# Mini camera quadcopter with propeller guards

**Who needs it, and why**
- First-time pilots, from teenagers up, who want to fly and film indoors with only a telephone.
- We sell it under our brand and a contract factory builds it. Motors, battery and camera should be catalogue types that the factory can buy from several sources.

**Volume and cost**
- 100,000 a year.
- Factory cost: 14 US dollars at most, packed. Shelf price: 49 dollars.

**Size and flight**
- At most 145 x 145 mm and 60 mm high.
- At most 55 g, ready to fly.
- Runs from 3.7 V, takes 11.8 W in hover and hovers for 0.08 h on a charge.
- Lifts at least 1.4 times its own weight on a half-empty battery.
- Holds its height without the pilot's help.
- Used indoors at 10 to 35 °C, from hard floors.

**Camera and radio**
- Live 720p view ahead on the telephone.
- 2.4 GHz Wi-Fi, with 50 m reach in the open.

**Knocks and safety**
- A sideways push of 1 N anywhere round the guard (a brush with a wall) must not bring it into the turning blades.
- Upside down on a flat floor, no propeller may touch the floor.
- If propellers are blocked, one or all, every motor stops within 0.5 s.
- The battery must survive a short circuit while it lies loose in a bag.

**Handling**
- The user changes the battery without tools and without pulling on wires. It can't be connected the wrong way round.
- It must be plain whether the craft is on or off.
- The user changes propellers without tools, and can tell which one belongs where.

The designer's answer:

## What the numbers ask for

Hover at 11.8 W for 0.08 h takes 0.94 Wh. A 250 mAh cell holds 0.93 Wh, so it fails even if drained flat. A 300 mAh cell holds 1.11 Wh, and hover uses 85% of it. It measures 19 x 31 x 7.5 mm and weighs 8.3 g.

The specified mass is 49.5 g, my sum of the pieces. It is an estimate to be weighed, and I size the lift for it. Half-charge lift must then be at least 69 g, or 17 g a rotor.

## Four rotors in 145 mm

The propellers are 55 mm across on a 66 mm square, which leaves 11 mm between neighbouring tips. With the same gaps and guard, 145 mm would take 62 mm propellers. For the same lift, torque grows with diameter: 1.2 x 62/55 = 1.35 mN·m at full throttle, 23% more than a 7 x 20 mm coreless motor is rated for. A larger motor would cost mass.

Going down to 45 mm costs energy. The power for a given lift rises by 55/45, so the motors' share of about 10.4 W becomes 12.7 W. With 1.4 W for the electronics, 0.08 h takes 1.13 Wh, more than the cell holds.

## Brushed motors, no gears

Brushless motors would last longer, but each needs a three-phase controller. The 14 dollars decide for brushed coreless motors, each switched by one MOSFET, with the propeller straight on the 1 mm shaft.

At full throttle on a full cell a propeller takes 1.2 mN·m at 24,000 rpm and lifts 21 g. That is 9% over the rated 1.1 mN·m. Hover at 18,300 rpm needs 1.2 x (18.3/24)² = 0.70 mN·m, and the motor stalls at 2.7. The two sintered sleeves inside the motor carry the rotor.

Each hover motor sheds 0.95 W. At an estimated 33 K/W that is 31 K, or 66 °C in a 35 °C room, below the 95 °C or so at which ABS softens. Whether the crush ribs still grip the warm can isn't shown, and must be tested for creep. Three windows in each motor cup bare the can to the propeller's wash.

The propellers are PA6. Three crush ribs in a blind bore grip 3.5 mm of shaft, so they should push on and pull off by hand. One pip under each blade marks the clockwise hand and two mark the other; the arms carry the same pips underneath.

## Keeping blades off walls and floors

Four complete rings would need 792 mm of rim. The inner halves face the body, where there is no wall. I keep four outer arcs and join them with straight bars, 470 mm in all, as one PA6 moulding. Three struts carry each arc, at its ends and its middle. With the end ones alone it would span 129°, and a hard knock would bend it into the blades. Half the span bends about an eighth as far, for 0.5 g more in all. The arcs stand 3.4 mm outside the blade tips. The narrowest gap is 2.3 mm, at the four posts that hold the hoop.

The guard's collars slide up the motor cups, and eight hooks snap over ledges on the upper shell with 0.45 mm of bite. They also clamp the two shells together at the arm tips, where there are no screws.

The propeller hubs stand 1 mm above the guard, so upside down the craft would rest on them. Raising the whole guard would mean longer struts all round. A light hoop does it instead: two 1.8 mm rods that merge into a spine 50 mm above the floor. Turned over, the craft leans on the spine and the two arcs of one side, and the blades stay nearly 2 mm clear.

## A battery that is also the switch

Four stalled motors draw 4.2 V / (0.1 + 0.925/4 Ω) = 12.7 A. A separate switch would have to carry that, and a loose battery lead invites pulling. So cell and plug are fixed in an ABS tray that slides in from the tail. The plug enters its socket by 4.1 mm as the tray comes home, and drawing the tray back by that much cuts everything. The plug is keyed. A barb on a springy floor tongue holds the tray and lets go at an estimated 7 N. The hull is cut away at the tail so that finger and thumb reach the tray's ribbed sides.

The cell bears 9 A steadily and 18 A for 10 s, against 7.4 A at full throttle. Its own protection board opens on a dead short. The connector is good for 9 A, and for 15 A for 10 s.

## One chassis, one cover

If the boards or motors hung in both shells, leads would cross the joint and be pinched in closing. Everything with a lead therefore sits in the lower shell, and the upper shell is only a cover. The seam lies at 20 mm.

Each can is pressed between four crush ribs until it stands on a ledge, which takes the push when a propeller is fitted. The cover's pod steadies the can's top, with 0.4 mm left above it so that a long one can't hold the shells apart. The video board lies over the cell, and the flight board lies above that on four bosses.

## Moulds for 100,000 a year

At this volume every shaped plastic piece is injection moulded: ABS for shells, nose and tray, PA6 for guard, hoop and propellers, TPE for the feet, PC for the light guides. Most shell walls are 1.0 mm thick and have 1° of draft or more. Both shells part at the seam, and the cavity forms the lower shell's tail opening and cup windows. The camera looks across that pull, so the nose is its own piece, drawn along the camera's axis. Foam pads and film are die cut.

## Wires, radio and height

Each motor's pair turns under the can, rises in a fairing on the cup and is pinched in two slotted ribs of the arm. It ends in a plug on top of the flight board. Four thin wires link the boards, and the camera's flat cable folds up behind it into the video board.

A quarter wave at 2.4 GHz is 31 mm. That whip lies across the chin, over 10 mm from boards, cell and motors. Its coax enters by a slot in the belly. Height hold uses a barometer under open-cell foam, which keeps draught and light off it.

## Building and mending it

1. The video board, with film and pad, is screwed into the lower shell.
2. Aerial, camera nose and motors follow, then the flight board and its plugs.
3. The cover goes on with four screws from below.
4. Guard, feet, propellers and hoop are pushed on, and the battery tray slides in last.

To change a motor, the propellers, hoop and guard come off, then four screws. The motors unplug.

## Check against the brief

**Size:** met, 130.3 mm square and 50 mm high, against 145 and 60. **Mass:** met on paper, about 49.5 of 55 g by my sum.

**Hover power:** missed slightly. I expect 3.35 A, and 3.35 x 3.7 = 12.4 W. Less mass would cure it, but the guard needs its own; the third struts' 0.5 g takes 0.2 W of this. Will the buyer take 12.4 W, if the cell still lasts 0.08 h? **Hover time:** that uses 0.99 of 1.11 Wh; to be tested. **Lift:** an estimated 19 g a rotor at half charge gives 76/49.5 = 1.54 times the weight; to be tested. Both need a test at 10 °C too, where the cell gives less.

**Height hold, picture and 50 m reach:** to be tested. The aerial lies only 4 mm below the camera, and under 3 mm above the floor, where it can snag; the lower shell must shield more of it than the 6 mm saddle does. **Hard floors:** TPE feet cushion the landing; to be tested.

**1 N on the guard:** to be tested, first midway between two struts of an arc, which stand 64.5° apart, then at the hoop's posts. If a blade touches, arcs or struts must be stiffer. A hard knock may still bend the guard into the blades, which can throw splinters; flights into a wall at top speed must show that no blade breaks.

**Upside down:** met, by nearly 2 mm. **Blocked propellers:** all motors are cut when one takes more than its limit for 0.2 s. A fixed limit of 2.5 A would fail on a nearly empty cell: with all four blocked at 3.0 V each draws only about 2.3 A. It would fail at half throttle too, on any cell, since a blocked motor then draws about half of its 4 A, or 2 A. So the controller sets the limit at 0.6 A per volt on the board, times the throttle. That is at most 0.6 x 3.0 = 1.8 A in the first case and 0.6 x 4.2 / 2 = 1.3 A in the second, and both are stopped. A turning motor takes 1.75 A at full throttle, where the board has 4.2 - 0.1 x 7.4 = 3.5 V and the limit is 2.1 A. These sums cut the current in time, but with one propeller blocked the other three coast without brakes. Whether they stop in the 0.3 s left must be worked out and timed; if not, the flight board needs braking transistors. The draws of a turning and a blocked motor still have to be measured over the whole throttle.

**Temperature:** met in hover by estimate. Full throttle makes 1.75² x 0.925 = 2.8 W a motor, which would overheat the cups if held for minutes. It is for short climbs only. The controller therefore obeys an order to climb for 10 s, at whatever throttle, and then takes none for a minute while the cups cool. Height hold and landing work as usual meanwhile. In 10 s the extra 2.8 - 0.95 = 1.85 W warms a 3.5 g motor, at about 0.45 J/gK, by 12 K at most, to 78 °C. Its time constant is 33 x 3.5 x 0.45 = 52 s, so a minute sheds about 68% of that. Climb after climb can then add up to 12/0.68 = 18 K, or 84 °C; ABS softens at about 95 °C. Both times have to be measured at 35 °C.

**Short circuit:** open. The 20 A protection opens on a dead short, but one through more than 4.2/20 - 0.1 = 0.11 Ω stays below that, and the cell bears only 9 A steadily. So the protection board must also open on heat, by the cell's thermistor; to be tested. **Battery change, polarity, on and off, telling propellers apart:** met, by tray, key, two green lights and pips. **Pulling propellers off:** not shown; the force must be measured, and the ribs eased if fingers can't manage it.

**Catalogue parts:** motors, cell and camera are standard types; a second source for each is still to be confirmed. **Cost:** not costed; the factory's prices must add up to 14 dollars or less, packed, before release. Brushed motors, no switch and simple two-plate moulds for the shells serve it.

The model that follows has the third struts; the two limits belong to the controller's program, and the one on climbing isn't in the model yet. I won't release the craft until all three are tested.

design.py (build123d, millimetres) builds the pieces and their assembly, and ends with product, the parts list, where each made piece names the folder of its shop programs. Its other words: bodies: what moves as one, the first standing still; joins: how the copies of a body hold; joints: a tree, each at 0 in the pose drawn; cables: drawn only; order: each copy with the way it comes from, and how far; show: about six seconds of the product at work; yearly: how many are made in a year; spec: the ratings, loads, sizes and flows of such a product; drives: what moves each axis; tools: tool points with their payload; balances: it walks, flies, swims or balances. Part 1 of 2:

FILE: design.py
"""Mini camera quadcopter with propeller guard and roll hoop. The nose points to +y."""
import functools
import math
from itertools import accumulate

from build123d import *


# ---- Rotors
ROTOR_AT = 33  # each axis from the middle, in x and in y
CORNERS = [(-1, 1), (1, 1), (1, -1), (-1, -1)]  # front left, front right, rear right, rear left
BLADE_ANGLES = [44, 136, 45, 135]
HANDS = [-1, 1, -1, 1]  # A turns clockwise from above and B anticlockwise
PIPS, PIP_D, PIP_H, PIP_DRAFT, PIP_PITCH = {-1: 1, 1: 2}, 0.8, 0.3, 15, 1.8  # one pip for A and two for B, under each blade and under its arm

# ---- Both shells
WALL = 1.0
DRAFT = 1.0
RIB = 0.9
CRUSH_RIB, CRUSH_BLUNT, CRUSH_ROOM = 0.3, 0.2, 0.1  # press seats grip by V ribs, blunt in nylon, and are this loose between them
CRUSH_L, CRUSH_LEAD_IN = 4, 1  # a rib has no draft, so it is short
SEAM = 20  # height at which the shells meet
TIP_R = 5.2  # arm tip round each motor
# The right half of the rim from nose to tail: x, y and the width of the bevel there.
RIM_NOSE = [(0, 27.7, 2.9), (3, 26.6, 2.9), (5.6, 25.2, 2.8), (8.6, 24, 2.5), (12.2, 22.7, 2.1), (16.5, 23.8, 1.8), (20, 25.5, 1.6), (23.4, 27.8, 1.6), (25.9, 30.4, 1.6), (27.6, 34.2, 1.6)]
RIM_WAIST = [(34.2, 27.6, 1.6), (30.4, 26.1, 1.6), (27.5, 23.7, 1.6), (24, 20.3, 1.6), (20.8, 16.9, 1.7), (18, 13.5, 2), (16.2, 10.6, 2.4), (15.9, 8, 2.6), (15.9, 3, 2.6), (15.6, -2.5, 2.5),
             (15.3, -7.3, 2.3), (16, -10.4, 2.1), (18.2, -13.8, 1.9), (21.1, -17.2, 1.7), (24.4, -20.6, 1.6), (27.6, -23.6, 1.6), (30.6, -26, 1.6), (34.2, -27.6, 1.6)]
RIM_TAIL = [(27.6, -34.2, 1.6), (26, -30.2, 1.6), (23.4, -27.4, 1.6), (20, -25.4, 1.7), (16.5, -24.3, 1.9), (12.6, -24, 2.1), (9.7, -25.3, 2.3), (6.4, -27.1, 2.4), (3, -27.7, 2.4), (0, -27.8, 2.4)]
TIP_BEVEL = 1.6
RIM_BREAKS = [4, 13, 24, 38, 47]  # the sides' faces meet beside the nose, at the tips, at the waist and beside the tail
BEVEL = [(0, 0), (1.5, 0.14), (3, 0.62), (4.5, 0.92), (6, 1)]  # distance from the seam, share of the bevel's width

# ---- Upper shell
CROWN = 29  # top of the canopy
CANOPY_HALF, CANOPY_FALL = 13, 4.6  # it falls so far over this half width
CANOPY_REACH, CANOPY_END_FALL = 25.5, 4.9  # and so far over this half length
ARM_ROOT, ARM_ROOT_TOP, ARM_SLOPE = 20, 24.4, 0.06  # the arms' backs sink from the root outward
ARM_CROWN = 0.035  # curvature across an arm's back
BLEND = 1.2  # between canopy and arms
BAND = [(27, 6.1), (23, 5.7), (18, 5.2), (12, 4.7), (5, 4.3), (-3, 3.9), (-10, 3.5), (-17, 3.1), (-23, 2.8), (-27, 2.6)]  # raised band along the middle: y, half width
BAND_RISE = 0.3
RIDGE = [(4, 15.4, 0.4), (5.2, 15.3, 0.4), (6.3, 15, 0.5), (7.1, 14.2, 0.6), (7.6, 12.9, 0.7), (7.9, 10.9, 0.7), (8, 8, 0.7), (8.1, 4, 0.7), (8.2, -1, 0.7), (8.3, -6, 0.6), (8.4, -13, 0.5)]  # x, y, radius
EYE = [(15.6, 8.5, 0.4), (15.1, 8.8, 1.3), (14, 9.3, 1.8), (12.2, 9.9, 2), (10, 10.1, 2), (7.5, 9.9, 1.7), (5, 9.4, 1.2), (3, 8.9, 0.7), (1.4, 8.5, 0.3)]  # blister round each light: y, x, half width
EYE_RISE, EYE_SUNK = 0.6, 0.3
BEAD_R, BEAD_RISE = 0.3, 0.1  # fine beads along the bevel
BROW_BEADS, TAIL_BEADS = ((6.4, 10.6), [2.4, 3]), ((6.6, 12.4), [2.2, 2.75, 3.3])  # beside the nose and the tail: from and to in x, heights above the seam
POD_TOP, POD_R, POD_EDGE = 27.5, 4.45, 0.8
POD_DRAFT = 2.5
POD_EYE = 5.6  # opening over the motor's face
POD_RING_R, POD_RING_TOP, POD_RING_BLEND = 4.95, 23.2, 0.5  # the ring round its root
POD_LIP = 0.9
NOSE_STOP_Y, NOSE_STOP_W = 20.5, 6  # a rib that comes down on the nose
LIGHTS = [(-10, 11.9), (10, 11.9)]
LIGHT_D, LIGHT_TOP, LIGHT_SEAT = 2.2, 26.8, 23.2  # heights
LIGHT_FLANGE_D, LIGHT_FLANGE_T, LIGHT_PLAY = 3.4, 1.0, 0.2

# ---- Lower shell
KEEL_MIDDLE, KEEL_TIP, KEEL_REACH = 15.3, 19, 55  # the arms' undersides lie on a shallow bowl: its middle, its rim, its radius
HULL = [(0, 26.2), (3.5, 25), (8.2, 22.6), (12.4, 19.2), (14.1, 14.5), (14.3, 6), (14.2, -6), (14, -16), (12.1, -21.3), (7.5, -24.8), (0, -26.2)]  # right half, nose to tail
HULL_BREAKS = [4, 6, 8]
BELLY = 4
FLOOR = BELLY + WALL
HULL_ROWS = [(18.6, 0), (15.6, 0.1), (12.6, 0.3), (9.6, 0.55), (6.9, 0.95), (5.1, 1.55), (BELLY, 2.5)]  # height, how far the side has come in
CUP_R, CUP_TOP, CUP_BOTTOM, CUP_EDGE, CUP_FLOOR = 4.75, 19, 3, 0.8, 0.9
FAIRING_AT, FAIRING_R = 4.1, 2.2  # covers the motor leads on the inner side of each cup
LEAD_WAY_W, LEAD_WAY_AT = 1.8, 4.2
KEEPERS, KEEPER_T, KEEPER_SLOT, KEEPER_Z = [9.5, 16], 1.2, 1.1, (18.6, 19.8)  # slotted ribs across each arm pinch the motor's pair below the seam: distances inboard, thickness, slot, its floor and top
ARM_PIP_AT = 11.5
LEDGE_R, CUP_PLAY = 1.8, 0.1  # the motor's rim and brush cap stand on a ledge with this opening; four crush ribs grip the can, and the pod steadies its top
CUP_VENT_AT, CUP_VENT_W, CUP_VENT_TOP = 2.7, 3.5, 13.8  # three windows in each cup bare the can to the propeller's wash
STUB_D, STUB_H = 4.2, 2  # carries the foot
TONGUE_AT, TONGUE_L, TONGUE_H = (14, 4), 5, 1.2  # lines up the two rims at the waist
BAY_HALF, BAY_END, BAY_END_TOP = 11.2, 12, 13.5
BAY_RIBS, BAY_STOP_W, RAIL_TOP = [-9, -2, 5], 30, 7.8  # a rail along each side, flush with the ribs, guides the tray
KEEP_AT, KEEP_T = 9.9, 1.2  # a ledge under each rear boss keeps the tray's wall down
SIDE_RIB_L, SIDE_RIB_PLAY = 6, 0.1  # ribs and posts run out into the hull's side
BOSS_WEB_L, BOSS_WEB_W = 4, 2.2  # ties each boss of the video board to the side
MOUTH, MOUTH_FROM = [(10.7, 0), (10, 14.4), (6, 17.5), (5.8, SEAM + 0.6)], -19.5  # the arch in the tail: half width, height; tower and plug pass it with the tray askew, or lifted by the barb
GRIP_Y, GRIP_TOP, GRIP_CORNER = -12.5, 12.5, 2  # behind and below this the hull is cut away, so that two fingers can draw the tray out
VENTS, VENT_W, VENT_PITCH = 4, 1.6, 4
VENT_ROWS = [(2.5, 13), (15.4, 3.2)]  # y and length: under the cell, and ahead of it for the boards, whose air leaves by the tail
CATCH_W, CATCH_ROOT, CATCH_TIP = 6, -6.5, -21  # a springy tongue in the floor, whose barb enters a window of the tray
BARB_Y, BARB_H, BARB_ANGLE, BARB_LAND, BARB_RAMP = -17, 0.8, 55, 0.5, 1.8  # it presses with 2 N while the tray passes, and lets go at 7 N
COAX_SLOT = (6.9, 16.2, 4.6)  # x, y and length of the slot by which the aerial's coax leaves the belly

# ---- Cell tray: the cell and its plug are one pack with it, and sliding it home switches the craft on
TRAY_TAIL, TRAY_WALL, TRAY_PLAY = -24.6, 1.1, 0.2
TRAY_HALF, TRAY_TOP = BAY_HALF - TRAY_PLAY, GRIP_TOP - TRAY_PLAY
TRAY_CORNERS, TRAY_EDGE, TRAY_LEAD_IN = (2, 3.5), 1.4, (3, 1)  # front and rear corners, lower edge, ramp on the walls' front ends
TRAY_GRIPS, TRAY_GRIP_W, TRAY_GRIP_OUT = [-15.1, -17.5, -19.9], 1.3, 1.2  # ribs for finger and thumb
TOWER_HALF, TOWER_L, TOWER_TOP = 4.6, 3.2, 19.6  # holds the plug by its flange

# ---- Nose
NOSE_HALF, NOSE_TOP = 6, 23.5  # height
NOSE_BOTTOM, NOSE_BACK, NOSE_SHELF = 6.7, 18.5, 1.4
NOSE_PLAY, CAMERA_PLAY = 0.15, 0.15  # on each side
EAR_OUT, EAR_T, EAR_Z = 7.3, 1.0, (9, 14.5)
EAR_POST_L, EAR_RIB_AT, EAR_GRIP = 6.2, 6.7, 0.1  # slotted posts hold the ears, between crush ribs on three sides
LENS_Z, LENS_OPENING, BEZEL_D, BEZEL_FRONT = 11.9, 5, 7.8, 26.1
CAMERA_W, CAMERA_BASE, BARREL_D, BARREL_L, LENS_D, LENS_L = 8, 2.6, 6.6, 2.2, 4.6, 1.6  # 8 x 8 camera module

# ---- Screws and bosses
SCREW_D, SCREW_L, SCREW_HEAD_D, SCREW_HEAD_H = 1.4, 5, 2.7, 1.15
PILOT_D, CLEAR_D, BOSS_D = 1.1, 1.6, 3
WELL_D, SCREW_SEAT, SPIGOT, SPIGOT_PLAY = 3.1, 17.6, 1.5, 0.3
SHELL_SCREWS = [(sx * 15.7, sy * 19) for sx, sy in CORNERS]

# ---- Guard
RING_TOP, RING_H = 33.5, 2  # heights
RING_R, RING_W, RING_EDGE = 30.9, 1.2, 0.7  # the arcs, about the rotor axes, rounded on the outer side
BAR_AT, BAR_W, BAR_L = 62.4, 1.8, 46.6
STRUT_ANGLE, STRUT_W, STRUT_H = 64.5, 1.5, 2.3  # to each side of the diagonal, on which the third strut lies
STRUT_FOOT, STRUT_SLOPE = 8.2, 0.45  # its line passes the collar's top at this radius, and rises so
STRUT_FLARE = 0.9  # it is so much deeper at the lobe, above and below
POST_AT, POST_T = 31.2, 1.8
COLLAR_TOP, COLLAR_H, COLLAR_W, COLLAR_PLAY = 17.2, 3, 0.8, 0.1
JAW_END, JAW_PLAY = -1.5, 0.1
HOOK_W, HOOK_BITE, HOOK_GROOVE, HOOK_PLAY = 1.4, 0.45, 0.25, 0.1  # each jaw snaps over a ledge of the upper shell, and so clamps both shells to the collar
HOOK_LEDGE = SEAM + 0.8
HOOK_Z = HOOK_LEDGE + HOOK_BITE
JAW_SLIT_AT, JAW_SLIT_W = 0.65, 1  # a slit frees each jaw from the lobe
LOBE = [(14.2, 6.4, 6.25), (16.5, 9.2, 6.4), (18.6, 10.4, 6.5), (20.6, 9.7, 6.5), (22.5, 6.7, 6.3)]  # height, reach from the axis, half width
LOBE_OUTLINE = [(0.3, 0.96), (0.66, 0.76), (0.92, 0.36)]  # shares of reach and half width
LOBE_POCKET = (7.7, 1.3, 2.5, 20.2)  # cored from below: place, half length, half width, top
SOCKET_BOSS_D, SOCKET_BOSS_LEAN = 2.6, 0.15  # the hoop's four posts are this thick, for a wall round each socket
PEG_D, PEG_L, PEG_GRIP = 1.4, 3, 0.1

# ---- Hoop
HOOP_D, HOOP_END_D = 1.8, 2.1
HOOP_TOP, HOOP_FULLNESS = 50, 2.7  # the arch from the side
HOOP_R, HOOP_SPLIT = 50, 0.15  # each rod leaves the spine on this radius, from so far beside the middle
HOOP_END_Z = RING_TOP + 1.1

# ---- Propellers
BLADE_Z, HUB_D, HUB_TOP = 32, 4.2, 34.5  # heights
HUB_STEM_D, HUB_GAP, HUB_GRIP, BLADE_PIP_AT = 3.6, 0.5, 0.2, 4.2
PITCH, STEEPEST, CAMBER = 28, 24, 0.05
# radius, leading edge, trailing edge, thickness
BLADE = [(0.9, 1.5, 1.5, 1.3), (2.5, 2.1, 1.9, 1.2), (5, 3, 2.5, 1.1), (8, 3.6, 3, 1.0), (11, 4, 3.4, 0.9), (14, 4.2, 3.6, 0.9), (17, 4.2, 3.7, 0.8), (20, 3.9, 3.5, 0.8),
         (22.5, 3.5, 3.2, 0.8), (24.5, 2.9, 2.7, 0.8), (26, 2.2, 2, 0.7), (27, 1.5, 1.3, 0.7), (27.5, 0.8, 0.5, 0.7)]

# ---- Motors: standard coreless 7 x 20 with a 1 mm shaft
MOTOR_D, MOTOR_L, SHAFT_D, SHAFT_OUT, MOTOR_NOSE_D, MOTOR_NOSE_H = 7, 20, 1.0, 5, 2.5, 0.5
MOTOR_GRIP, MOTOR_END_PLAY = 0.15, 0.4  # the pod's lip stands so far above the can, so that a long one can't hold the shells apart
MOTOR_TOP = POD_TOP - POD_LIP - MOTOR_END_PLAY
MOTOR_BOTTOM = MOTOR_TOP - MOTOR_L

# ---- Feet
FOOT_D, FOOT_TIP_D, FOOT_RIM, FOOT_GRIP = 7.6, 5.6, 0.5, 0.3

# ---- Boards, cell and plugs
BOARD_T, BOARD_HOLE = 0.8, 1.6
FLIGHT_Z, FLIGHT_CORNER = SEAM, 1
FLIGHT_OUTLINE = [(7.4, 17.5), (7.4, 21), (12, 21), (12, -13.4), (14.1, -13.4), (14.1, -18.4)]  # right half, nose to tail
FLIGHT_FRONT_SCREW, FLIGHT_REAR_SCREW = (9.4, 19.2), (12.3, -15.8)
FLIGHT_SCREWS = [(side * x, y) for x, y in (FLIGHT_FRONT_SCREW, FLIGHT_REAR_SCREW) for side in (-1, 1)]
VIDEO_Z, VIDEO_CORNER = 15.1, 1.5
VIDEO_OUTLINE = [(12.4, 16), (12.4, -11.5)]
VIDEO_SCREWS = [(-10.4, 14), (10.4, 14)]
HEADER_PITCH, HEADER_H, HEADER_MOUTH = 1.2, 1.6, 2.5  # Pico-EZmate sockets on top of the flight board: the plug is pressed in from above, and its wires leave flat
MOTOR_HEADERS, LINK_HEADER = {1: (5.2, 14.2), -1: (5.2, -9.8)}, (6.4, -15.4)  # front and rear right, facing their arms; and the link's, facing the tail
LINK_PADS, LINK_PAD_Y = [5.9, 7.1, 8.3, 9.5], -9.8  # on the video board: ground, cell plus and the two serial lines
BAROMETER_AT, BAROMETER_PAD = (7, 3.5), (5, 5, 4)  # open-cell foam, stuck under the canopy; its bare face lies on the sensor
RADIO_AT, RADIO_H, RADIO_JACK = (-3.7, 0.3), 2.4, (4.5, -6.1, 1.9)  # Wi-Fi module on the video board, and its MHF III jack from the module's middle
FLEX_SOCKET_Y, FLEX_SOCKET_H = 14.9, 2  # mouth of the camera's socket
CELL_W, CELL_L, CELL_T, CELL_GUARD_L = 19, 31, 7.5, 3.5
CELL_Y, CELL_Z = BAY_END - TRAY_WALL - TRAY_PLAY, FLOOR + TRAY_WALL
FILM, CELL_PAD, CELL_PAD_Y = (19, 22, 0.2), (10, 8, 2), 5  # the pad is squeezed by 35% over the last 10 of the tray's way, and stops it rattling
DIE_CUT_CORNER = 1
PLUG_W, PLUG_H, PLUG_L, PLUG_PITCH, PLUG_FLANGE = 5.8, 3.4, 8.7, 2.0, (6.8, 0.8, 3.8)  # two-pole pair of the BT2.0 kind
SOCKET_W, SOCKET_H, SOCKET_L, SOCKET_DEEP, SOCKET_GRIP, SOCKET_MOUTH = 7, 4.5, 6.8, 4.4, 0.02, -18.8
PLUG_Z, PLUG_BACK = FLIGHT_Z - SOCKET_H / 2, TRAY_TAIL + TRAY_WALL + 0.1  # the tray meets its stop 0.3 before the plug would bottom
SOCKET_TAILS, TAIL_D, TAIL_HOLE = [(side * PLUG_PITCH / 2, SOCKET_MOUTH + y) for side in (-1, 1) for y in (4.2, 6.1)], 0.9, 1.1  # two to a pole, plus on the left
AERIAL_AT, AERIAL_D, AERIAL_L, SADDLE_L = (8.5, 21.6, BELLY - 0.65), 1, 31, 6  # a quarter wave across the chin, 10 or more from boards, cell and motors
ARM_RUN = [(KEEPERS[0], 0, 0, 0), (KEEPERS[1], 0, 0, 0), (21.8, 1, 0.3, 0.1)]  # a motor's pair in its arm: distance inboard, toward the waist, rise, heading
MOTOR_WIRE, SUPPLY_WIRE, LINK_WIRE, COAX, FLEX = 0.6, 1.5, 0.6, 0.8, 0.2

UPWARD = Vector(0, 0, 1)
UP = (Align.CENTER, Align.CENTER, Align.MIN)
DOWN = (Align.CENTER, Align.CENTER, Align.MAX)
PODS = [Location((sx * ROTOR_AT, sy * ROTOR_AT, 0), (0, 0, math.degrees(math.atan2(sy, sx)))) for sx, sy in CORNERS]  # +x points outboard


def tan(degrees):
    return math.tan(math.radians(degrees))


def polar(radius, degrees):
    return radius * math.cos(math.radians(degrees)), radius * math.sin(math.radians(degrees))


def pin(d, z0, z1, draft=DRAFT):
    """A round boss or core pin, d across at z0, that widens by its draft toward z1."""
    return Solid.make_cone(d / 2, d / 2 + abs(z1 - z0) * tan(draft), abs(z1 - z0), Plane((0, 0, z0), z_dir=(0, 0, z1 - z0)))


def rib(width, length, z0, z1):
    """A rib whose crest, width by length, lies at z0, drafted toward its root at z1."""
    grow = 2 * abs(z1 - z0) * tan(DRAFT / 2)
    return Solid.make_loft([Pos(0, 0, z0) * Wire.make_rect(width, length), Pos(0, 0, z1) * Wire.make_rect(width + grow, length + grow)], ruled=True)


def press_seat(d, grip, ribs, mouth, depth, blunt=CRUSH_BLUNT):
    """The bore for a pin of d, with crush ribs and a lead-in; depth is negative if it runs down."""
    with BuildPart() as seat:
        with BuildSketch(Plane.XY.offset(mouth)):
            Circle((d + CRUSH_ROOM) / 2)
            with PolarLocations((d - grip) / 2 - blunt + CRUSH_RIB, ribs):
                RegularPolygon(CRUSH_RIB, 3, rotation=180, mode=Mode.SUBTRACT)
            if blunt:
                Circle((d - grip) / 2)
        extrude(amount=depth)
        add(pin(d - grip - 0.1, mouth + math.copysign(0.5, depth), mouth, 35))
    return seat.part


def crush_rib(floor):
    """An upright V rib on a seat's floor, whose crest lies on the axis and points to -x; its top end is the lead-in."""
    with BuildPart() as crush:
        with BuildSketch(Plane.XY.offset(floor)):
            Polygon((0, 0), (2 * CRUSH_RIB, -CRUSH_RIB - 0.1), (2 * CRUSH_RIB, CRUSH_RIB + 0.1), align=None)
        extrude(amount=CRUSH_L + CRUSH_LEAD_IN)
        split(bisect_by=Plane((0, 0, floor + CRUSH_L), z_dir=(1, 0, -(CRUSH_RIB + 0.1) / CRUSH_LEAD_IN)))
    return crush.part


def mirrored(half):
    """The corners of an outline whose right half is given."""
    return [*half, *((-x, y) for x, y in half[::-1])]


def contour(half, z, insets, breaks):
    """The closed, symmetric outline through half (nose to tail) at height z, each point moved in by its inset.
    It is one smooth curve, laid in lengths that meet at the points numbered in breaks."""
    ring = [Vector(p[0], p[1], z) for p in half] + [Vector(-p[0], p[1], z) for p in half[-2:0:-1]]
    after, before = ring[1:] + ring[:1], ring[-1:] + ring[:-1]
    ways = [((b - p).normalized() + (p - a).normalized()).normalized() for a, p, b in zip(before, ring, after)]
    spots = [p + way.cross(UPWARD) * inset for p, way, inset in zip(ring, ways, insets + insets[-2:0:-1])] * 2
    ends = sorted({k % len(ring) for k in (*breaks, *(-k for k in breaks))})
    lengths = []
    for first, last in zip(ends, ends[1:] + [ends[0] + len(ring)]):
        run = [0, *accumulate(((ring * 2)[k + 1] - (ring * 2)[k]).length for k in range(first, last))]
        lengths.append(Edge.make_spline(spots[first:last + 1], [ways[first], ways[last % len(ring)]], parameters=run, scale=False))
    return Wire(lengths)


def rim():
    def tip(sy, angles):
        return [(ROTOR_AT + x, sy * (ROTOR_AT + y), TIP_BEVEL) for x, y in (polar(TIP_R, a) for a in angles)]
    return RIM_NOSE + tip(1, range(135, -46, -30)) + RIM_WAIST + tip(-1, range(-45, 136, 30)) + RIM_TAIL


@functools.cache
def flanks(way, wall):
    """The bevelled sides of the X, above (1) or below (-1) the seam, wall inside the skin."""
    sections = []
    for k, (height, share) in enumerate(BEVEL):
        (h0, s0), (h1, s1) = BEVEL[max(k - 1, 0)], BEVEL[min(k + 1, len(BEVEL) - 1)]
        slope = (s1 - s0) / (h1 - h0)
        sections.append(contour(rim(), SEAM + way * height, [b * share + wall * math.hypot(1, b * slope) for _, _, b in rim()], RIM_BREAKS))
    return Solid.make_loft(sections)


def deck_height(x, y):
    """The top of the upper shell: the canopy's dome, blended into the crowned backs of the arms."""
    canopy = CROWN - CANOPY_FALL * abs(x / CANOPY_HALF) ** 2.6 - CANOPY_END_FALL * abs(y / CANOPY_REACH) ** 3
    x, y = math.hypot(x, 2), math.hypot(y, 2)
    along, across = (x + y) / math.sqrt(2), (y - x) / math.sqrt(2)
    arm = ARM_ROOT_TOP - ARM_SLOPE * (along - ARM_ROOT) - ARM_CROWN * across ** 2 / (1 + (across / 7) ** 2)
    return (canopy + arm + math.hypot(canopy - arm, BLEND)) / 2


def deck_slope(x, y):
    return deck_height(x + 0.5, y) - deck_height(x - 0.5, y), deck_height(x, y + 0.5) - deck_height(x, y - 0.5)


@functools.cache
def deck(wall):
    """All that lies under the top surface, wall below it."""
    stations = range(-40, 41, 2)
    net = [[(x, y, deck_height(x, y) - wall * math.hypot(1, *deck_slope(x, y))) for x in stations] for y in stations]
    return Solid.extrude(Face.make_surface_from_array_of_points(net, tol=0.01, min_deg=3), (0, 0, -14))


def band():
    """The raised band from nose to tail, with sloping edges."""
    sections = []
    for y, half in BAND:
        top, edge, foot = deck_height(0, y) + BAND_RISE, deck_height(half, y) + BAND_RISE, half - BAND_RISE + 1
        corners = [(half - BAND_RISE, y, edge), (foot, y, edge - 1), (-foot, y, edge - 1), (BAND_RISE - half, y, edge)]
        sections.append(Wire([Edge.make_three_point_arc(corners[-1], (0, y, top), corners[0]), *(Edge.make_line(a, b) for a, b in zip(corners, corners[1:]))]))
    return Solid.make_loft(sections)


def ridge():
    """The thin rib on the right of the canopy."""
    spots = [Vector(x, y, deck_height(x, y) - 0.45 * r) for x, y, r in RIDGE]
    ways = [spots[min(k + 1, len(spots) - 1)] - spots[max(k - 1, 0)] for k in range(len(spots))]
    return Solid.make_loft([Wire.make_circle(r, Plane(p, x_dir=w.cross(UPWARD).cross(w) * -1, z_dir=w)) for p, w, (_, _, r) in zip(spots, ways, RIDGE)])


def eye():
    """The teardrop blister round the right light."""
    widest = max(half for _, _, half in EYE)
    sections = []
    for y, x, half in EYE:
        lean = Vector(1, 0, deck_slope(x, y)[0])
        frame = Plane((x, y, deck_height(x, y) - EYE_SUNK * half / widest), x_dir=lean, z_dir=(0, -1, 0))
        sections.append(Wire([Edge.make_ellipse(half * lean.length, (EYE_RISE + EYE_SUNK) * half / widest, frame)]))
    return Solid.make_loft(sections)


def beads():
    """The fine beads on the right of the nose and of the tail."""
    made = []
    for end, ((start, stop), heights) in ((1, BROW_BEADS), (-1, TAIL_BEADS)):
        for height in heights:
            hits = [flanks(1, 0).find_intersection_points(Axis((start + (stop - start) * k / 6, end * ROTOR_AT, SEAM + height), (0, -end, 0))) for k in range(7)]
            skin = [max(found, key=lambda hit: end * hit[0].Y) for found in hits]
            spots = [point - normal * (BEAD_R - BEAD_RISE) for point, normal in skin]
            ways = [spots[min(k + 1, 6)] - spots[max(k - 1, 0)] for k in range(7)]
            made.append(Solid.make_loft([Wire.make_circle(BEAD_R, Plane(p, x_dir=w.cross(UPWARD).cross(w) * -1, z_dir=w)) for p, w in zip(spots, ways)]))
    return made


@functools.cache
def upper_form(wall=0.0):
    """The upper shell as one solid, or the room that lies wall inside it."""
    with BuildPart() as waste:
        with Locations((0, 0, SEAM + BEVEL[-1][0])):
            Box(90, 90, SEAM, align=DOWN)
        add(flanks(1, wall), mode=Mode.SUBTRACT)
    with BuildPart() as form:
        add(deck(wall))
        if not wall:
            add(band())
        add(waste.part, mode=Mode.SUBTRACT)
        if not wall:
            for detail in (ridge(), eye()):
                add([detail, detail.mirror(Plane.YZ)])
            add([shape for bead in beads() for shape in (bead, bead.mirror(Plane.YZ))])
        if wall < WALL:
            pod = pin(2 * (POD_R - wall), POD_TOP - wall, SEAM, POD_DRAFT)
            if not wall:
                blend = Pos(0, 0, POD_RING_TOP) * Solid.make_cone(POD_RING_R, POD_R, POD_RING_BLEND)
                pod = pod.fillet(POD_EDGE, pod.edges().group_by(Axis.Z)[-1]).fuse(pin(2 * POD_RING_R, POD_RING_TOP, SEAM), blend)
            with Locations(*PODS):
                add(pod)
    return form.part


def nose_window(play):
    """The block that the nose takes out of both shells, drafted for all three moulds."""
    half = [(NOSE_HALF - play - abs(z - SEAM) * tan(DRAFT), z) for z in (NOSE_BOTTOM, SEAM, NOSE_TOP - play)]
    with BuildPart() as window:
        with BuildSketch(Plane.XZ.offset(-NOSE_BACK)):
            Polygon(*mirrored(half), align=None)
        extrude(amount=-12, taper=DRAFT)
    return window.part


def pilot(mouth, depth):
    """The hole for a thread-forming screw, with its lead-in; depth is negative if it runs down."""
    lead_in = math.copysign(0.3, depth)
    return pin(PILOT_D - 0.05, mouth + depth, mouth, DRAFT / 2).fuse(pin(PILOT_D - 0.2, mouth + lead_in, mouth, 45))


def hook_notches():
    """The notch on each side of each pod, on whose floor a hook of the guard bears."""
    return [pod * Pos(0, side * (TIP_R - HOOK_BITE - HOOK_PLAY + WALL / 2)) * rib(HOOK_W + 0.5, WALL, HOOK_LEDGE, POD_TOP) for pod in PODS for side in (-1, 1)]


@functools.cache
def make_upper_shell():
    """The cover: no lead ends in it."""
    foam_top, foam_w = FLIGHT_Z + BOARD_T + BAROMETER_PAD[2], BAROMETER_PAD[0]
    with BuildPart() as fittings:
        with Locations(*SHELL_SCREWS):
            add(pin(BOSS_D, SEAM - SPIGOT, CROWN))
        with Locations(*LIGHTS):
            add(pin(LIGHT_D + 2 * RIB, LIGHT_SEAT, CROWN))
        with Locations(BAROMETER_AT):  # the ring that the barometer's foam is stuck to
            add(pin(foam_w, foam_top, CROWN))
            add(pin(foam_w - 2 * RIB - 0.2, CROWN, foam_top), mode=Mode.SUBTRACT)
        with Locations((0, NOSE_STOP_Y)):
            add(rib(NOSE_STOP_W, RIB, NOSE_TOP - NOSE_PLAY - (NOSE_STOP_Y - NOSE_BACK) * tan(DRAFT), CROWN))
        add(deck(WALL / 2), mode=Mode.INTERSECT)
        with Locations(*PODS):  # each pod's wall runs down to the seam, behind the ledges of the guard's hooks
            add(pin(2 * POD_RING_R - 0.2, SEAM, POD_RING_TOP - WALL / 2, DRAFT / 2))
    with BuildPart() as motor_room:  # slips over the can, which the cup grips
        add(pin(MOTOR_D + CUP_PLAY, POD_TOP - POD_LIP, SEAM - 1, 2 * DRAFT))
        add(pin(POD_EYE, POD_TOP - POD_LIP, POD_TOP + 1, 3 * DRAFT))
    with BuildPart() as shell:
        add(upper_form())
        add(upper_form(WALL), mode=Mode.SUBTRACT)
        add(nose_window(0), mode=Mode.SUBTRACT)
        add(bay_mouth(), mode=Mode.SUBTRACT)  # the arch's top lies in the tail's rim
        add(fittings.part)
        add(hook_notches(), mode=Mode.SUBTRACT)
        with Locations(*PODS):
            add(motor_room.part, mode=Mode.SUBTRACT)
        with Locations(*SHELL_SCREWS):
            add(pilot(SEAM - SPIGOT, SCREW_L - 0.4), mode=Mode.SUBTRACT)
        with Locations(*[(x, y, LIGHT_SEAT - 1) for x, y in LIGHTS]):
            Cylinder((LIGHT_D + LIGHT_PLAY) / 2, CROWN - LIGHT_SEAT, align=UP, mode=Mode.SUBTRACT)
    return shell.part


@functools.cache
def make_light_guide():
    """Carries the light of an LED on the flight board through the canopy. Its flange's top lies on z = 0."""
    with BuildPart() as guide:
        with BuildSketch(Plane.XZ) as section:
            top = LIGHT_TOP - LIGHT_SEAT
            Polygon((0, -LIGHT_FLANGE_T), (LIGHT_FLANGE_D / 2, -LIGHT_FLANGE_T), (LIGHT_FLANGE_D / 2, 0), (LIGHT_D / 2, 0), (LIGHT_D / 2, top), (0, top), align=None)
            fillet(section.vertices().group_by(Axis.Y)[-1].sort_by(Axis.X)[-1], 0.6)
        revolve(axis=Axis.Z)
    return guide.part


def teardrop(grow):
    """The outline of a motor cup with the fairing for its leads, grown all round."""
    big, small = CUP_R + grow, FAIRING_R + grow
    touch = 90 + math.degrees(math.asin((CUP_R - FAIRING_R) / FAIRING_AT))
    (bx, by), (sx, sy) = polar(big, touch), polar(small, touch)
    with BuildSketch(mode=Mode.PRIVATE) as outline:
        with BuildLine():
            ThreePointArc((bx, -by), (big, 0), (bx, by))
            Line((bx, by), (sx - FAIRING_AT, sy))
            ThreePointArc((sx - FAIRING_AT, sy), (-FAIRING_AT - small, 0), (sx - FAIRING_AT, -sy))
            Line((sx - FAIRING_AT, -sy), (bx, -by))
        make_face()
    return outline.sketch


def cup(grow, top, bottom):
    """The tapered cup between two heights, grown all round."""
    ends = [Pos(0, 0, z) * teardrop(grow - (CUP_TOP - z) * tan(DRAFT)).wire() for z in (top, bottom)]
    return Solid.make_loft(ends, ruled=True)


@functools.cache
def hull(wall):
    """The belly that holds cell and video board, wall inside the skin."""
    sections = []
    for k, (z, inset) in enumerate(HULL_ROWS):
        (z0, i0), (z1, i1) = HULL_ROWS[max(k - 1, 0)], HULL_ROWS[min(k + 1, len(HULL_ROWS) - 1)]
        lean = math.atan2(i1 - i0, z0 - z1)
        sections.append(contour(HULL, z + wall * (1 if z == BELLY else math.sin(lean)), [inset + wall * math.cos(lean)] * len(HULL), HULL_BREAKS))
    return Solid.make_loft(sections)


@functools.cache
def lower_form(wall=0.0):
    """The lower shell as one solid, or the room that lies wall inside it."""
    with BuildPart() as keel:
        with BuildSketch(Plane.XZ):
            with BuildLine():
                bowl = TangentArc((0, KEEL_MIDDLE + wall), (KEEL_REACH, KEEL_TIP + wall), tangent=(1, 0))
                Polyline(bowl @ 1, (KEEL_REACH, 0), (0, 0), bowl @ 0)
            make_face()
        revolve(axis=Axis.Z)
    with BuildPart() as form:
        add(flanks(-1, wall))
        add(keel.part, mode=Mode.SUBTRACT)
        add(hull(wall))
        if wall < WALL:
            body = cup(-wall, CUP_TOP, CUP_BOTTOM + wall)
            with Locations(*PODS):
                add(body if wall else body.fillet(CUP_EDGE, body.edges().group_by(Axis.Z)[0]))
    return form.part


def bay_mouth():
    """The tail, open from below: an arch for the cell and the tray's tower, and a notch on each side for the fingers."""
    with BuildPart() as mouth:
        with BuildSketch(Plane.YZ.offset(CATCH_W / 2 + VENT_W / 2)) as notch:
            Polygon((GRIP_Y + GRIP_TOP * tan(10 * DRAFT), 0), (GRIP_Y, GRIP_TOP), (MOUTH_FROM - 12, GRIP_TOP), (MOUTH_FROM - 12, 0), align=None)
            fillet(notch.vertices().group_by(Axis.Y)[-1].sort_by(Axis.X)[-1], GRIP_CORNER)
        extrude(amount=12)
        mirror(about=Plane.YZ)
        with BuildSketch(Plane.XZ.offset(-MOUTH_FROM)) as arch:
            Polygon(*mirrored(MOUTH), align=None)
            fillet(arch.vertices().filter_by_position(Axis.Y, FLOOR, SEAM), 2)
        extrude(amount=14)
    return mouth.part


def cup_vent():
    """A window in the outer side of a cup, open downward."""
    foot = CUP_BOTTOM - 0.5
    with BuildPart() as vent:
        with BuildSketch(Plane.XY.offset(foot)):
            with Locations((CUP_VENT_AT, 0)):
                Rectangle(3, CUP_VENT_W + (CUP_VENT_TOP - foot) * tan(1.5 * DRAFT), align=(Align.MIN, Align.CENTER))
        extrude(amount=CUP_VENT_TOP - foot, taper=1.5 * DRAFT)
        fillet(vent.edges().group_by(Axis.Z)[-1].filter_by(lambda edge: abs(edge.center().Y) > 1), 1)
    return vent.part


def belly_openings():
    """The vents, the coax's slot, the slits round the catch, the wells of the four screws, and the windows of the cups."""
    with BuildPart() as openings:
        with BuildSketch(Plane.XY.offset(FLOOR)):
            with Locations(COAX_SLOT[:2]):
                SlotOverall(COAX_SLOT[2], VENT_W)
            for y, length in VENT_ROWS:
                with Locations((0, y)):
                    with GridLocations(VENT_PITCH, 0, VENTS, 1):
                        SlotOverall(length, VENT_W, rotation=90)
            with Locations((0, CATCH_ROOT)):
                Rectangle(CATCH_W + 2 * VENT_W, 22, align=(Align.CENTER, Align.MAX))
                Rectangle(CATCH_W, CATCH_ROOT - CATCH_TIP, align=(Align.CENTER, Align.MAX), mode=Mode.SUBTRACT)
            fillet(vertices().filter_by_position(Axis.Y, CATCH_TIP - 1, CATCH_ROOT + 0.1), 0.6)
        extrude(amount=-2 * WALL, taper=-3 * DRAFT)
        with Locations(*SHELL_SCREWS):
            add(pin(WELL_D, SCREW_SEAT, KEEL_MIDDLE - 1))
        with Locations(*PODS):
            with PolarLocations(0, 3, start_angle=-90, angular_range=270):
                add(cup_vent())
    return openings.part


def arm_pips():
    """The pips under each arm that tell which propeller belongs on it."""
    bowl = (KEEL_REACH ** 2 + (KEEL_TIP - KEEL_MIDDLE) ** 2) / (2 * (KEEL_TIP - KEEL_MIDDLE))
    pips = []
    for pod, hand in zip(PODS, HANDS):
        for k in range(PIPS[hand]):
            inboard = ARM_PIP_AT + k * PIP_PITCH
            keel = KEEL_MIDDLE + bowl - math.sqrt(bowl ** 2 - (ROTOR_AT * math.sqrt(2) - inboard) ** 2)
            pips.append(pod * Pos(-inboard, 0) * pin(PIP_D, keel - PIP_H, keel + PIP_H, PIP_DRAFT))
    return pips


@functools.cache
def make_lower_shell():
    """The chassis: motors, boards and nose go in from above, and every lead is laid and plugged before the cover comes on."""
    pit, side_rib = CUP_BOTTOM + CUP_FLOOR, BAY_HALF + SIDE_RIB_L / 2 - 0.5
    with BuildPart() as fittings:
        for side in (-1, 1):  # rails and ribs guide the tray, and the ribs carry the video board
            with Locations((side * side_rib, (BAY_END + GRIP_Y) / 2)):
                add(rib(SIDE_RIB_L, BAY_END - GRIP_Y + RIB, RAIL_TOP, BELLY))
            with Locations(*[(side * side_rib, y) for y in BAY_RIBS]):
                add(rib(SIDE_RIB_L, RIB, VIDEO_Z, BELLY))
        add(rib(2 * BAY_HALF, 3 * BAY_END, BELLY, SEAM), mode=Mode.SUBTRACT)
        with Locations((0, BAY_END + RIB / 2)):  # the tray's stop
            add(rib(BAY_STOP_W, RIB, BAY_END_TOP, BELLY))
        with Locations(*SHELL_SCREWS):
            add(pin(BOSS_D + SPIGOT_PLAY + 2 * RIB, SEAM, KEEL_MIDDLE))
        with Locations(*FLIGHT_SCREWS):
            add(pin(BOSS_D, FLIGHT_Z, GRIP_TOP + KEEP_T / 2))
        for x, y in VIDEO_SCREWS:
            with Locations((x, y)):
                add(pin(BOSS_D, VIDEO_Z, BELLY))
            with Locations((x + math.copysign(BOSS_WEB_L / 2, x), y - 0.5)):
                add(rib(BOSS_WEB_L, BOSS_WEB_W, VIDEO_Z - 0.5, BELLY))
        for side in (-1, 1):
            with Locations((side * (KEEP_AT + SIDE_RIB_L / 2), FLIGHT_REAR_SCREW[1])):
                add(rib(SIDE_RIB_L, BOSS_D + 0.4, GRIP_TOP + KEEP_T, GRIP_TOP - 1))
            with Locations((side * (NOSE_HALF + SIDE_RIB_PLAY + SIDE_RIB_L / 2), NOSE_BACK - WALL + EAR_POST_L / 2)):  # slotted posts for the nose's ears
                add(rib(SIDE_RIB_L, EAR_POST_L, EAR_Z[1], BELLY))
            with Locations((side * (TONGUE_AT[0] + 1), TONGUE_AT[1])):
                add(rib(RIB + 2, TONGUE_L, SEAM, KEEL_MIDDLE))
        with Locations(*[pod * Pos(-inboard, 0) for pod in PODS for inboard in KEEPERS]):
            add(rib(KEEPER_T, 2 * TIP_R, KEEPER_Z[1], KEEL_MIDDLE))
            add(rib(2 * KEEPER_T, KEEPER_SLOT, KEEPER_Z[0], SEAM), mode=Mode.SUBTRACT)
        add(lower_form(WALL / 2), mode=Mode.INTERSECT)
    with BuildPart() as motor_room:  # the can stands on the ledge; its leads turn in the pit and rise in the fairing
        add(pin(MOTOR_D + CUP_PLAY, MOTOR_BOTTOM, SEAM))
        with PolarLocations((MOTOR_D - MOTOR_GRIP) / 2, 4, start_angle=45):
            add(crush_rib(MOTOR_BOTTOM), mode=Mode.SUBTRACT)
        add(pin(2 * LEDGE_R, pit, MOTOR_BOTTOM))
        add(pin(STUB_D - 2, CUP_BOTTOM - STUB_H + WALL, pit))
        with BuildSketch(Plane.XY.offset(pit)):
            with Locations((-LEAD_WAY_AT / 2 - 0.75, 0)):
                SlotCenterToCenter(LEAD_WAY_AT - 1.5, LEAD_WAY_W)
        extrude(amount=SEAM - pit, taper=-DRAFT)
    with BuildPart() as ear_slots:
        with Locations((0, NOSE_BACK + EAR_T / 2)):
            add(rib(2 * (EAR_OUT + NOSE_PLAY), EAR_T + 2 * NOSE_PLAY, EAR_Z[0] - 0.2, EAR_Z[1]))
            crests = [Location((side * EAR_RIB_AT, face * (EAR_T - EAR_GRIP) / 2), 90 * face) for side in (-1, 1) for face in (-1, 1)]
            with Locations(*crests, *[Location((side * (EAR_OUT - EAR_GRIP / 2), 0), 90 - 90 * side) for side in (-1, 1)]):
                add(crush_rib(EAR_Z[0] - 0.2), mode=Mode.SUBTRACT)
    with BuildPart() as saddle:  # for the aerial
        with Locations((0, AERIAL_AT[1])):
            add(rib(SADDLE_L, AERIAL_D + 2 * RIB, AERIAL_AT[2], BELLY + WALL / 2))
        with Locations(Location(AERIAL_AT, (0, -90, 0))):
            Cylinder(AERIAL_D / 2 + 0.02, AERIAL_L, align=UP, mode=Mode.SUBTRACT)
    with BuildPart() as stub:
        with Locations((0, 0, CUP_BOTTOM)):
            Cylinder(STUB_D / 2, STUB_H, align=DOWN)
        chamfer(stub.edges().group_by(Axis.Z)[0], 0.3)
    with BuildPart() as shell:
        add(lower_form())
        add(lower_form(WALL), mode=Mode.SUBTRACT)
        add(fittings.part)
        with Locations(*[(side * TONGUE_AT[0], TONGUE_AT[1]) for side in (-1, 1)]):
            add(rib(RIB - 0.1, TONGUE_L - 0.5, SEAM + TONGUE_H, SEAM))
        with BuildSketch(Plane.YZ):  # the barb: a gentle ramp in, and a steep one out
            crest = BARB_Y - BARB_H / tan(BARB_ANGLE)
            Polygon((BARB_Y, FLOOR), (crest, FLOOR + BARB_H), (crest - BARB_LAND, FLOOR + BARB_H), (crest - BARB_LAND - BARB_RAMP, FLOOR), align=None)
        extrude(amount=CATCH_W / 2 - 0.5, both=True)
        add([saddle.part, *arm_pips()])
        with Locations(*PODS):
            add(stub.part)
            add(motor_room.part, mode=Mode.SUBTRACT)
        for cut in (nose_window(0), ear_slots.part, bay_mouth(), belly_openings()):
            add(cut, mode=Mode.SUBTRACT)
        with Locations(*SHELL_SCREWS):
            add(pin(BOSS_D + SPIGOT_PLAY, SEAM - SPIGOT, SEAM), mode=Mode.SUBTRACT)
            add(pin(CLEAR_D, SCREW_SEAT, SEAM), mode=Mode.SUBTRACT)
        with Locations(*VIDEO_SCREWS):
            add(pilot(VIDEO_Z, -SCREW_L), mode=Mode.SUBTRACT)
        with Locations(*FLIGHT_SCREWS):
            add(pilot(FLIGHT_Z, -SCREW_L), mode=Mode.SUBTRACT)
    return shell.part


def tray_form(wall):
    """The tray as one solid, or the room that lies wall inside it."""
    with BuildPart() as form:
        with BuildSketch(Plane.XY.offset(TRAY_TOP)) as plan:
            Polygon(*mirrored([(TRAY_HALF - wall, TRAY_TAIL + wall), (TRAY_HALF - wall, BAY_END - wall)]), align=None)
            fillet(plan.vertices().group_by(Axis.Y)[-1], TRAY_CORNERS[0] - wall)
            fillet(plan.vertices().group_by(Axis.Y)[0], TRAY_CORNERS[1] - wall)
        extrude(amount=FLOOR + wall - TRAY_TOP, taper=DRAFT)
        fillet(form.edges().group_by(Axis.Z)[0], TRAY_EDGE - wall)
    return form.part


def tray_lead_in():
    """What the ramp takes off the walls' front ends."""
    long, deep = TRAY_LEAD_IN
    with BuildPart() as ramp:
        with BuildSketch(Plane.YZ):
            Polygon((BAY_END - long, TRAY_TOP), (BAY_END + long, TRAY_TOP - 2 * deep), (BAY_END + 2 * long, TRAY_TOP), align=None)
        extrude(amount=4 * TRAY_HALF, both=True)
    return ramp.part


@functools.cache
def make_cell_tray():
    """Takes the sliding, the catch and the fingers' pull off the pouch, and carries its plug."""
    flange_w, flange_t, flange_h = PLUG_FLANGE
    cheek_w, cheek_l, barb_l = TOWER_HALF - PLUG_W / 2 - 0.1, TOWER_L - 0.6, BARB_H / tan(BARB_ANGLE) + BARB_LAND + BARB_RAMP
    with BuildPart() as tray:
        add(tray_form(0))
        add([tray_form(TRAY_WALL), tray_lead_in()], mode=Mode.SUBTRACT)
        with Locations(*[(side * (TRAY_HALF + TRAY_GRIP_OUT - 0.9), y) for side in (-1, 1) for y in TRAY_GRIPS]):
            add(rib(1.8, TRAY_GRIP_W, FLOOR + TRAY_EDGE, TRAY_TOP))
        with Locations((0, TRAY_TAIL + TRAY_WALL / 2)):  # the tower: a back plate, and two cheeks with a slot for the flange
            add(rib(2 * TOWER_HALF, TRAY_WALL, TOWER_TOP, TRAY_TOP))
        with Locations(*[(side * (TOWER_HALF - cheek_w / 2), TRAY_TAIL + TOWER_L - cheek_l / 2) for side in (-1, 1)]):
            add(rib(cheek_w, cheek_l, TOWER_TOP, CELL_Z - 0.1))
        with Locations((0, PLUG_BACK + flange_t / 2)):
            add(rib(flange_w + 0.2, flange_t + 0.2, PLUG_Z - flange_h / 2, SEAM), mode=Mode.SUBTRACT)
        with Locations((0, BARB_Y - barb_l / 2 - 0.1)):  # the barb's window lies behind the pouch's end
            add(rib(CATCH_W - 0.4, barb_l + 0.3, FLOOR - 0.1, CELL_Z + 0.1), mode=Mode.SUBTRACT)
    return tray.part


def nose_form(wall):
    """What the nose takes of both shells' forms, wall inside the skin."""
    with BuildPart() as form:
        add([solid & nose_window(NOSE_PLAY) for solid in (flanks(1, wall), flanks(-1, wall), hull(wall))])
    return form.part


@functools.cache
def make_nose():
    """The chevron at the front, which carries the camera."""
    ahead = Plane((0, NOSE_BACK, LENS_Z), x_dir=(1, 0, 0), z_dir=(0, 1, 0))
    front, step = BEZEL_FRONT - NOSE_BACK, CAMERA_BASE + BARREL_L + 0.1
    with BuildPart() as hollow:
        add(nose_form(WALL))
        split(bisect_by=Plane((0, NOSE_BACK, LENS_Z + CAMERA_W / 2 + NOSE_SHELF), z_dir=(0, -tan(DRAFT), 1)))
        split(bisect_by=Plane((0, NOSE_BACK, NOSE_TOP - NOSE_PLAY - WALL), z_dir=(0, -tan(DRAFT), -1)))
    with BuildPart() as nose:
        add(nose_form(0))
        add(hollow.part, mode=Mode.SUBTRACT)
        with Locations((0, NOSE_BACK + EAR_T / 2, EAR_Z[0])):
            Box(2 * EAR_OUT, EAR_T, EAR_Z[1] - EAR_Z[0], align=UP)
        with Locations(ahead):
            add(pin(BEZEL_D, front, CAMERA_BASE + 1, 3 * DRAFT))
            Box(CAMERA_W + 2 * CAMERA_PLAY, CAMERA_W + 2 * CAMERA_PLAY, CAMERA_BASE, align=UP, mode=Mode.SUBTRACT)
            add(pin(BARREL_D + 2 * CAMERA_PLAY, step, 0), mode=Mode.SUBTRACT)
            add(pin(LENS_OPENING, step, front + 1, 10), mode=Mode.SUBTRACT)
    return nose.part


@functools.cache
def make_foot():
    """A soft cap on the stub under each motor."""
    with BuildPart() as foot:
        with BuildSketch(Plane.XZ) as section:
            bore, deep = (STUB_D - FOOT_GRIP) / 2, CUP_BOTTOM - STUB_H - 0.1
            Polygon((0, 0), (FOOT_TIP_D / 2, 0), (FOOT_D / 2, CUP_BOTTOM - FOOT_RIM), (FOOT_D / 2, CUP_BOTTOM), (bore + 0.3, CUP_BOTTOM), (bore, CUP_BOTTOM - 0.3), (bore, deep), (0, deep), align=None)
            fillet(section.vertices().group_by(Axis.Y)[0].sort_by(Axis.X)[-1], 1.4)
        revolve(axis=Axis.Z)
    return foot.part


def strut_height(radius):
    """The line of a strut: its underside, but for the flare."""
    return COLLAR_TOP + (radius - STRUT_FOOT) * STRUT_SLOPE


def lobe_section(z, reach, half):
    """The lobe's outline at one height, from jaw to jaw round its tip."""
    side = [(JAW_END, half), *((u * reach, v * half) for u, v in LOBE_OUTLINE)]
    points = [(u, v, z) for u, v in side] + [(reach, 0, z)] + [(u, -v, z) for u, v in side[::-1]]
    return Wire([Edge.make_spline(points, parameters=[-3.5, -2.5, -1.5, -0.6, 0, 0.6, 1.5, 2.5, 3.5]), Edge.make_line(points[-1], points[0])])


def lobe_pocket(grow):
    """Cores the lobe out from below."""
    at, long, wide, top = LOBE_POCKET
    with BuildPart() as pocket:
        with BuildSketch(Plane.XY.offset(top + grow)):
            with Locations((at - 0.3, 0)):
                Ellipse(long - 0.4 + grow, wide - 0.5 + grow)
        with BuildSketch(Plane.XY.offset(COLLAR_TOP - COLLAR_H - 1)):
            with Locations((at, 0)):
                Ellipse(long + grow, wide + grow)
        loft()
    return pocket.part


def hook_way(top):
    """The groove in the left jaw in which its hook stands, and through which the mould forms the hook's underside."""
    deep = 1.6
    return (Pos(0, TIP_R + HOOK_GROOVE - deep / 2) * rib(HOOK_W, deep, LOBE[-1][0], COLLAR_TOP - COLLAR_H - 1)).split(Plane.XY.offset(top), Keep.BOTTOM)

def jaw_slits():
    """The two slits that let a lobe's jaws spring."""
    return [Pos(JAW_SLIT_AT + JAW_SLIT_W / 2, side * (TIP_R + 0.5)) * rib(JAW_SLIT_W, 3, COLLAR_TOP, LOBE[-1][0] + 1) for side in (-1, 1)]


def guard_corner():
    """One quarter of the guard about its rotor axis: collar, lobe with its two hooks, three struts and the arc."""
    root, inner, outer, under = TIP_R + 0.4, POST_AT - POST_T / 2, POST_AT + POST_T / 2, RING_TOP - RING_H
    with BuildPart() as strut:
        with BuildSketch(Plane.XZ) as side:
            Polygon((root, strut_height(root) - STRUT_FLARE), (outer - 0.2, strut_height(outer - 0.2)), (outer - 0.1, under + 0.5), (inner + 0.1, under + 0.5),
                    (inner, strut_height(inner) + STRUT_H), (root, strut_height(root) + STRUT_H + STRUT_FLARE), align=None)
            fillet(side.vertices().sort_by_distance((outer, strut_height(outer), 0))[0], 1.6)
            fillet(side.vertices().sort_by_distance((inner, strut_height(inner) + STRUT_H, 0))[0], 0.8)
        extrude(amount=STRUT_W / 2, both=True)
    with BuildPart() as arc:
        with BuildSketch(Plane.XZ) as section:
            Polygon((RING_R, under), (RING_R + RING_W + 0.05, under), (RING_R + RING_W, RING_TOP - 0.1), (RING_R + 0.05, RING_TOP - 0.1), align=None)
            fillet(section.vertices().group_by(Axis.Y)[-1].sort_by(Axis.X)[-1], RING_EDGE)
        revolve(axis=Axis.Z, revolution_arc=2 * STRUT_ANGLE)
    top, tip, groove = LOBE[-1][0], TIP_R - HOOK_BITE, hook_way(LOBE[-1][0] + 1)
    with BuildPart() as hook:  # a jaw gives way at 5 N: a gentle ramp on, about 10 N a corner, and 45 degrees off, about 20 N
        with BuildSketch(Plane.YZ):
            Polygon((tip, HOOK_Z), (tip + 1, HOOK_Z - 1), (tip + 1, top), (TIP_R + JAW_PLAY + 0.1, top), (tip, HOOK_Z + 0.2), align=None)
        extrude(amount=HOOK_W, both=True)
        add(groove, mode=Mode.INTERSECT)
    with BuildPart() as corner:
        add(Solid.make_loft([lobe_section(*row) for row in LOBE]))
        add(cup(COLLAR_PLAY + COLLAR_W, COLLAR_TOP, COLLAR_TOP - COLLAR_H))
        add(strut.part)  # the middle strut goes in before the lobe is cored, so that the pocket stays open
        with BuildSketch(Plane.XY.offset(COLLAR_TOP)):
            with Locations((-5, 0)):
                SlotCenterToCenter(10, 2 * (TIP_R + JAW_PLAY))
        extrude(amount=8, taper=-DRAFT / 2, mode=Mode.SUBTRACT)
        add(cup(COLLAR_PLAY, COLLAR_TOP + 1, COLLAR_TOP - COLLAR_H - 1), mode=Mode.SUBTRACT)
        add([lobe_pocket(0), groove, groove.mirror(Plane.XZ)], mode=Mode.SUBTRACT)
        add([hook.part, hook.part.mirror(Plane.XZ)])
        add(jaw_slits(), mode=Mode.SUBTRACT)
        add([strut.part.rotate(Axis.Z, STRUT_ANGLE), strut.part.rotate(Axis.Z, -STRUT_ANGLE), arc.part.rotate(Axis.Z, -STRUT_ANGLE)])
    return corner.part


PEG_X, PEG_Y = (ROTOR_AT + v for v in polar(POST_AT, 45 + STRUT_ANGLE))
PEGS = [(sx * PEG_X, sy * PEG_Y) for sx, sy in CORNERS]


@functools.cache
def make_guard():
    with BuildPart() as guard:
        quarter = guard_corner().rotate(Axis.Z, 45, transform=True).translate((ROTOR_AT, ROTOR_AT, 0), transform=True)
        add([quarter.rotate(Axis.Z, angle, transform=True) for angle in (0, 90, 180, 270)])
        with PolarLocations(BAR_AT, 4):
            add(rib(BAR_W, BAR_L, RING_TOP, RING_TOP - RING_H))
        for x, y in PEGS:  # bosses for the hoop; each leans outward, so that both its sides have draft
            foot = Plane((x, y - math.copysign(SOCKET_BOSS_LEAN, y), strut_height(POST_AT) - 1))
            boss = Solid.make_loft([Wire.make_circle(SOCKET_BOSS_D / 2, foot), Wire.make_circle((SOCKET_BOSS_D + SOCKET_BOSS_LEAN) / 2, Plane((x, y, RING_TOP)))])
            add(boss.chamfer(0.3, None, boss.edges().group_by(Axis.Z)[0]))
        with Locations(*PEGS):
            add(press_seat(PEG_D, PEG_GRIP, 4, RING_TOP, -PEG_L - 0.3), mode=Mode.SUBTRACT)
    return guard.part


def hoop_height(y):
    crown = HOOP_TOP - HOOP_D / 2
    return crown - (crown - HOOP_END_Z) * abs(y / PEG_Y) ** HOOP_FULLNESS


@functools.cache
def make_hoop():
    straight = PEG_Y - math.sqrt(HOOP_R ** 2 - (HOOP_R - PEG_X + HOOP_SPLIT) ** 2)
    stations = [PEG_Y * math.sin(math.radians(a)) / math.sin(math.radians(60)) for a in range(-60, 61, 4)]
    with BuildPart() as hoop:
        with BuildLine():
            path = Spline([(HOOP_SPLIT + HOOP_R - math.sqrt(HOOP_R ** 2 - max(abs(y) - straight, 0) ** 2), y, hoop_height(y)) for y in stations])
        with BuildSketch(Plane(path @ 0, x_dir=(path % 0).cross(UPWARD).cross(path % 0) + (path % 0).cross(UPWARD), z_dir=path % 0)):
            Circle(HOOP_D / 2)
        sweep()
        with BuildSketch(Plane.XZ) as end:  # a knob on the guard, and its peg
            Polygon((0, RING_TOP - PEG_L), (PEG_D / 2 - 0.2, RING_TOP - PEG_L), (PEG_D / 2, RING_TOP - PEG_L + 0.3), (PEG_D / 2, RING_TOP), (HOOP_END_D / 2, RING_TOP),
                    (HOOP_END_D / 2, HOOP_END_Z + HOOP_END_D / 2), (0, HOOP_END_Z + HOOP_END_D / 2), align=None)
            fillet(end.vertices().group_by(Axis.Y)[-1].sort_by(Axis.X)[-1], 0.9)
        knob = revolve(axis=Axis.Z, mode=Mode.PRIVATE)
        with Locations((PEG_X, PEG_Y), (PEG_X, -PEG_Y)):
            add(knob)
        split(bisect_by=Plane.YZ)
        mirror(about=Plane.YZ)
    return hoop.part


def blade_slope(radius):
    return min(PITCH / (2 * math.pi * radius), tan(STEEPEST))


def blade_section(radius, leading, trailing, thick):
    """A cambered section whose chord line rises toward the leading edge at +y."""
    points = []
    for k in range(16):
        c, s = math.sin(k * math.pi / 8), math.cos(k * math.pi / 8)
        y = (leading - trailing) / 2 + c * (leading + trailing) / 2
        z = y * blade_slope(radius) + CAMBER * (leading + trailing) * s * s + math.copysign(abs(s) ** 0.6, s) * thick / 2 * (1 + 0.12 * c) * (k % 8 != 4)
        points.append((radius, y, z))
    return Wire([Edge.make_spline(points, periodic=True, parameters=list(range(17)))])


def propeller_form(pips):
    """Turns anticlockwise, seen from above. Its origin lies in the plane of the blades."""
    bottom, top = MOTOR_TOP + MOTOR_NOSE_H + HUB_GAP - BLADE_Z, HUB_TOP - BLADE_Z
    with BuildPart() as propeller:
        with BuildSketch(Plane.XZ) as hub:
            Polygon((0, bottom), (HUB_STEM_D / 2, bottom), (HUB_D / 2, -1.5), (HUB_D / 2, top), (0, top), align=None)
            fillet(hub.vertices().group_by(Axis.Y)[-1].sort_by(Axis.X)[-1], 1.2)
        revolve(axis=Axis.Z)
        blade = Solid.make_loft([blade_section(*row) for row in BLADE])
        with PolarLocations(0, 2):
            add(blade)
            with Locations(*[(BLADE_PIP_AT + k * PIP_PITCH, 0) for k in range(pips)]):
                add(pin(PIP_D, -2 * PIP_H, PIP_H, PIP_DRAFT))
        add(press_seat(SHAFT_D, HUB_GRIP, 3, bottom, MOTOR_TOP + SHAFT_OUT - BLADE_Z - bottom), mode=Mode.SUBTRACT)  # for the 1 mm shaft, which stops on its floor
    return propeller.part


@functools.cache
def make_propeller_a():
    """Turns clockwise."""
    with BuildPart() as propeller:
        add(propeller_form(PIPS[-1]).mirror(Plane.XZ))
    return propeller.part


@functools.cache
def make_propeller_b():
    """Turns anticlockwise."""
    return propeller_form(PIPS[1])


def board_blank(outline, corner, screws):
    """A bare circuit board, underside on z = 0."""
    with BuildPart() as board:
        with BuildSketch() as plan:
            Polygon(*mirrored(outline)[::-1], align=None)
            fillet(plan.vertices(), corner)
            with Locations(*screws):
                Circle(BOARD_HOLE / 2, mode=Mode.SUBTRACT)
        extrude(amount=BOARD_T)
    return board.part


def make_flight_board():
    with BuildPart() as board:
        add(board_blank(FLIGHT_OUTLINE, FLIGHT_CORNER, FLIGHT_SCREWS))
        with Locations(*[(x, y, BOARD_T) for x, y in SOCKET_TAILS]):
            Hole(TAIL_HOLE / 2)
    return board.part


def make_video_board():
    return board_blank(VIDEO_OUTLINE, VIDEO_CORNER, VIDEO_SCREWS)


def die_cut(width, length, thickness):
    with BuildPart() as pad:
        with BuildSketch():
            RectangleRounded(width, length, DIE_CUT_CORNER)
        extrude(amount=thickness)
    return pad.part


def make_barometer_foam():
    return die_cut(*BAROMETER_PAD)


def make_insulating_film():
    return die_cut(*FILM)


def make_cell_pad():
    return die_cut(*CELL_PAD)
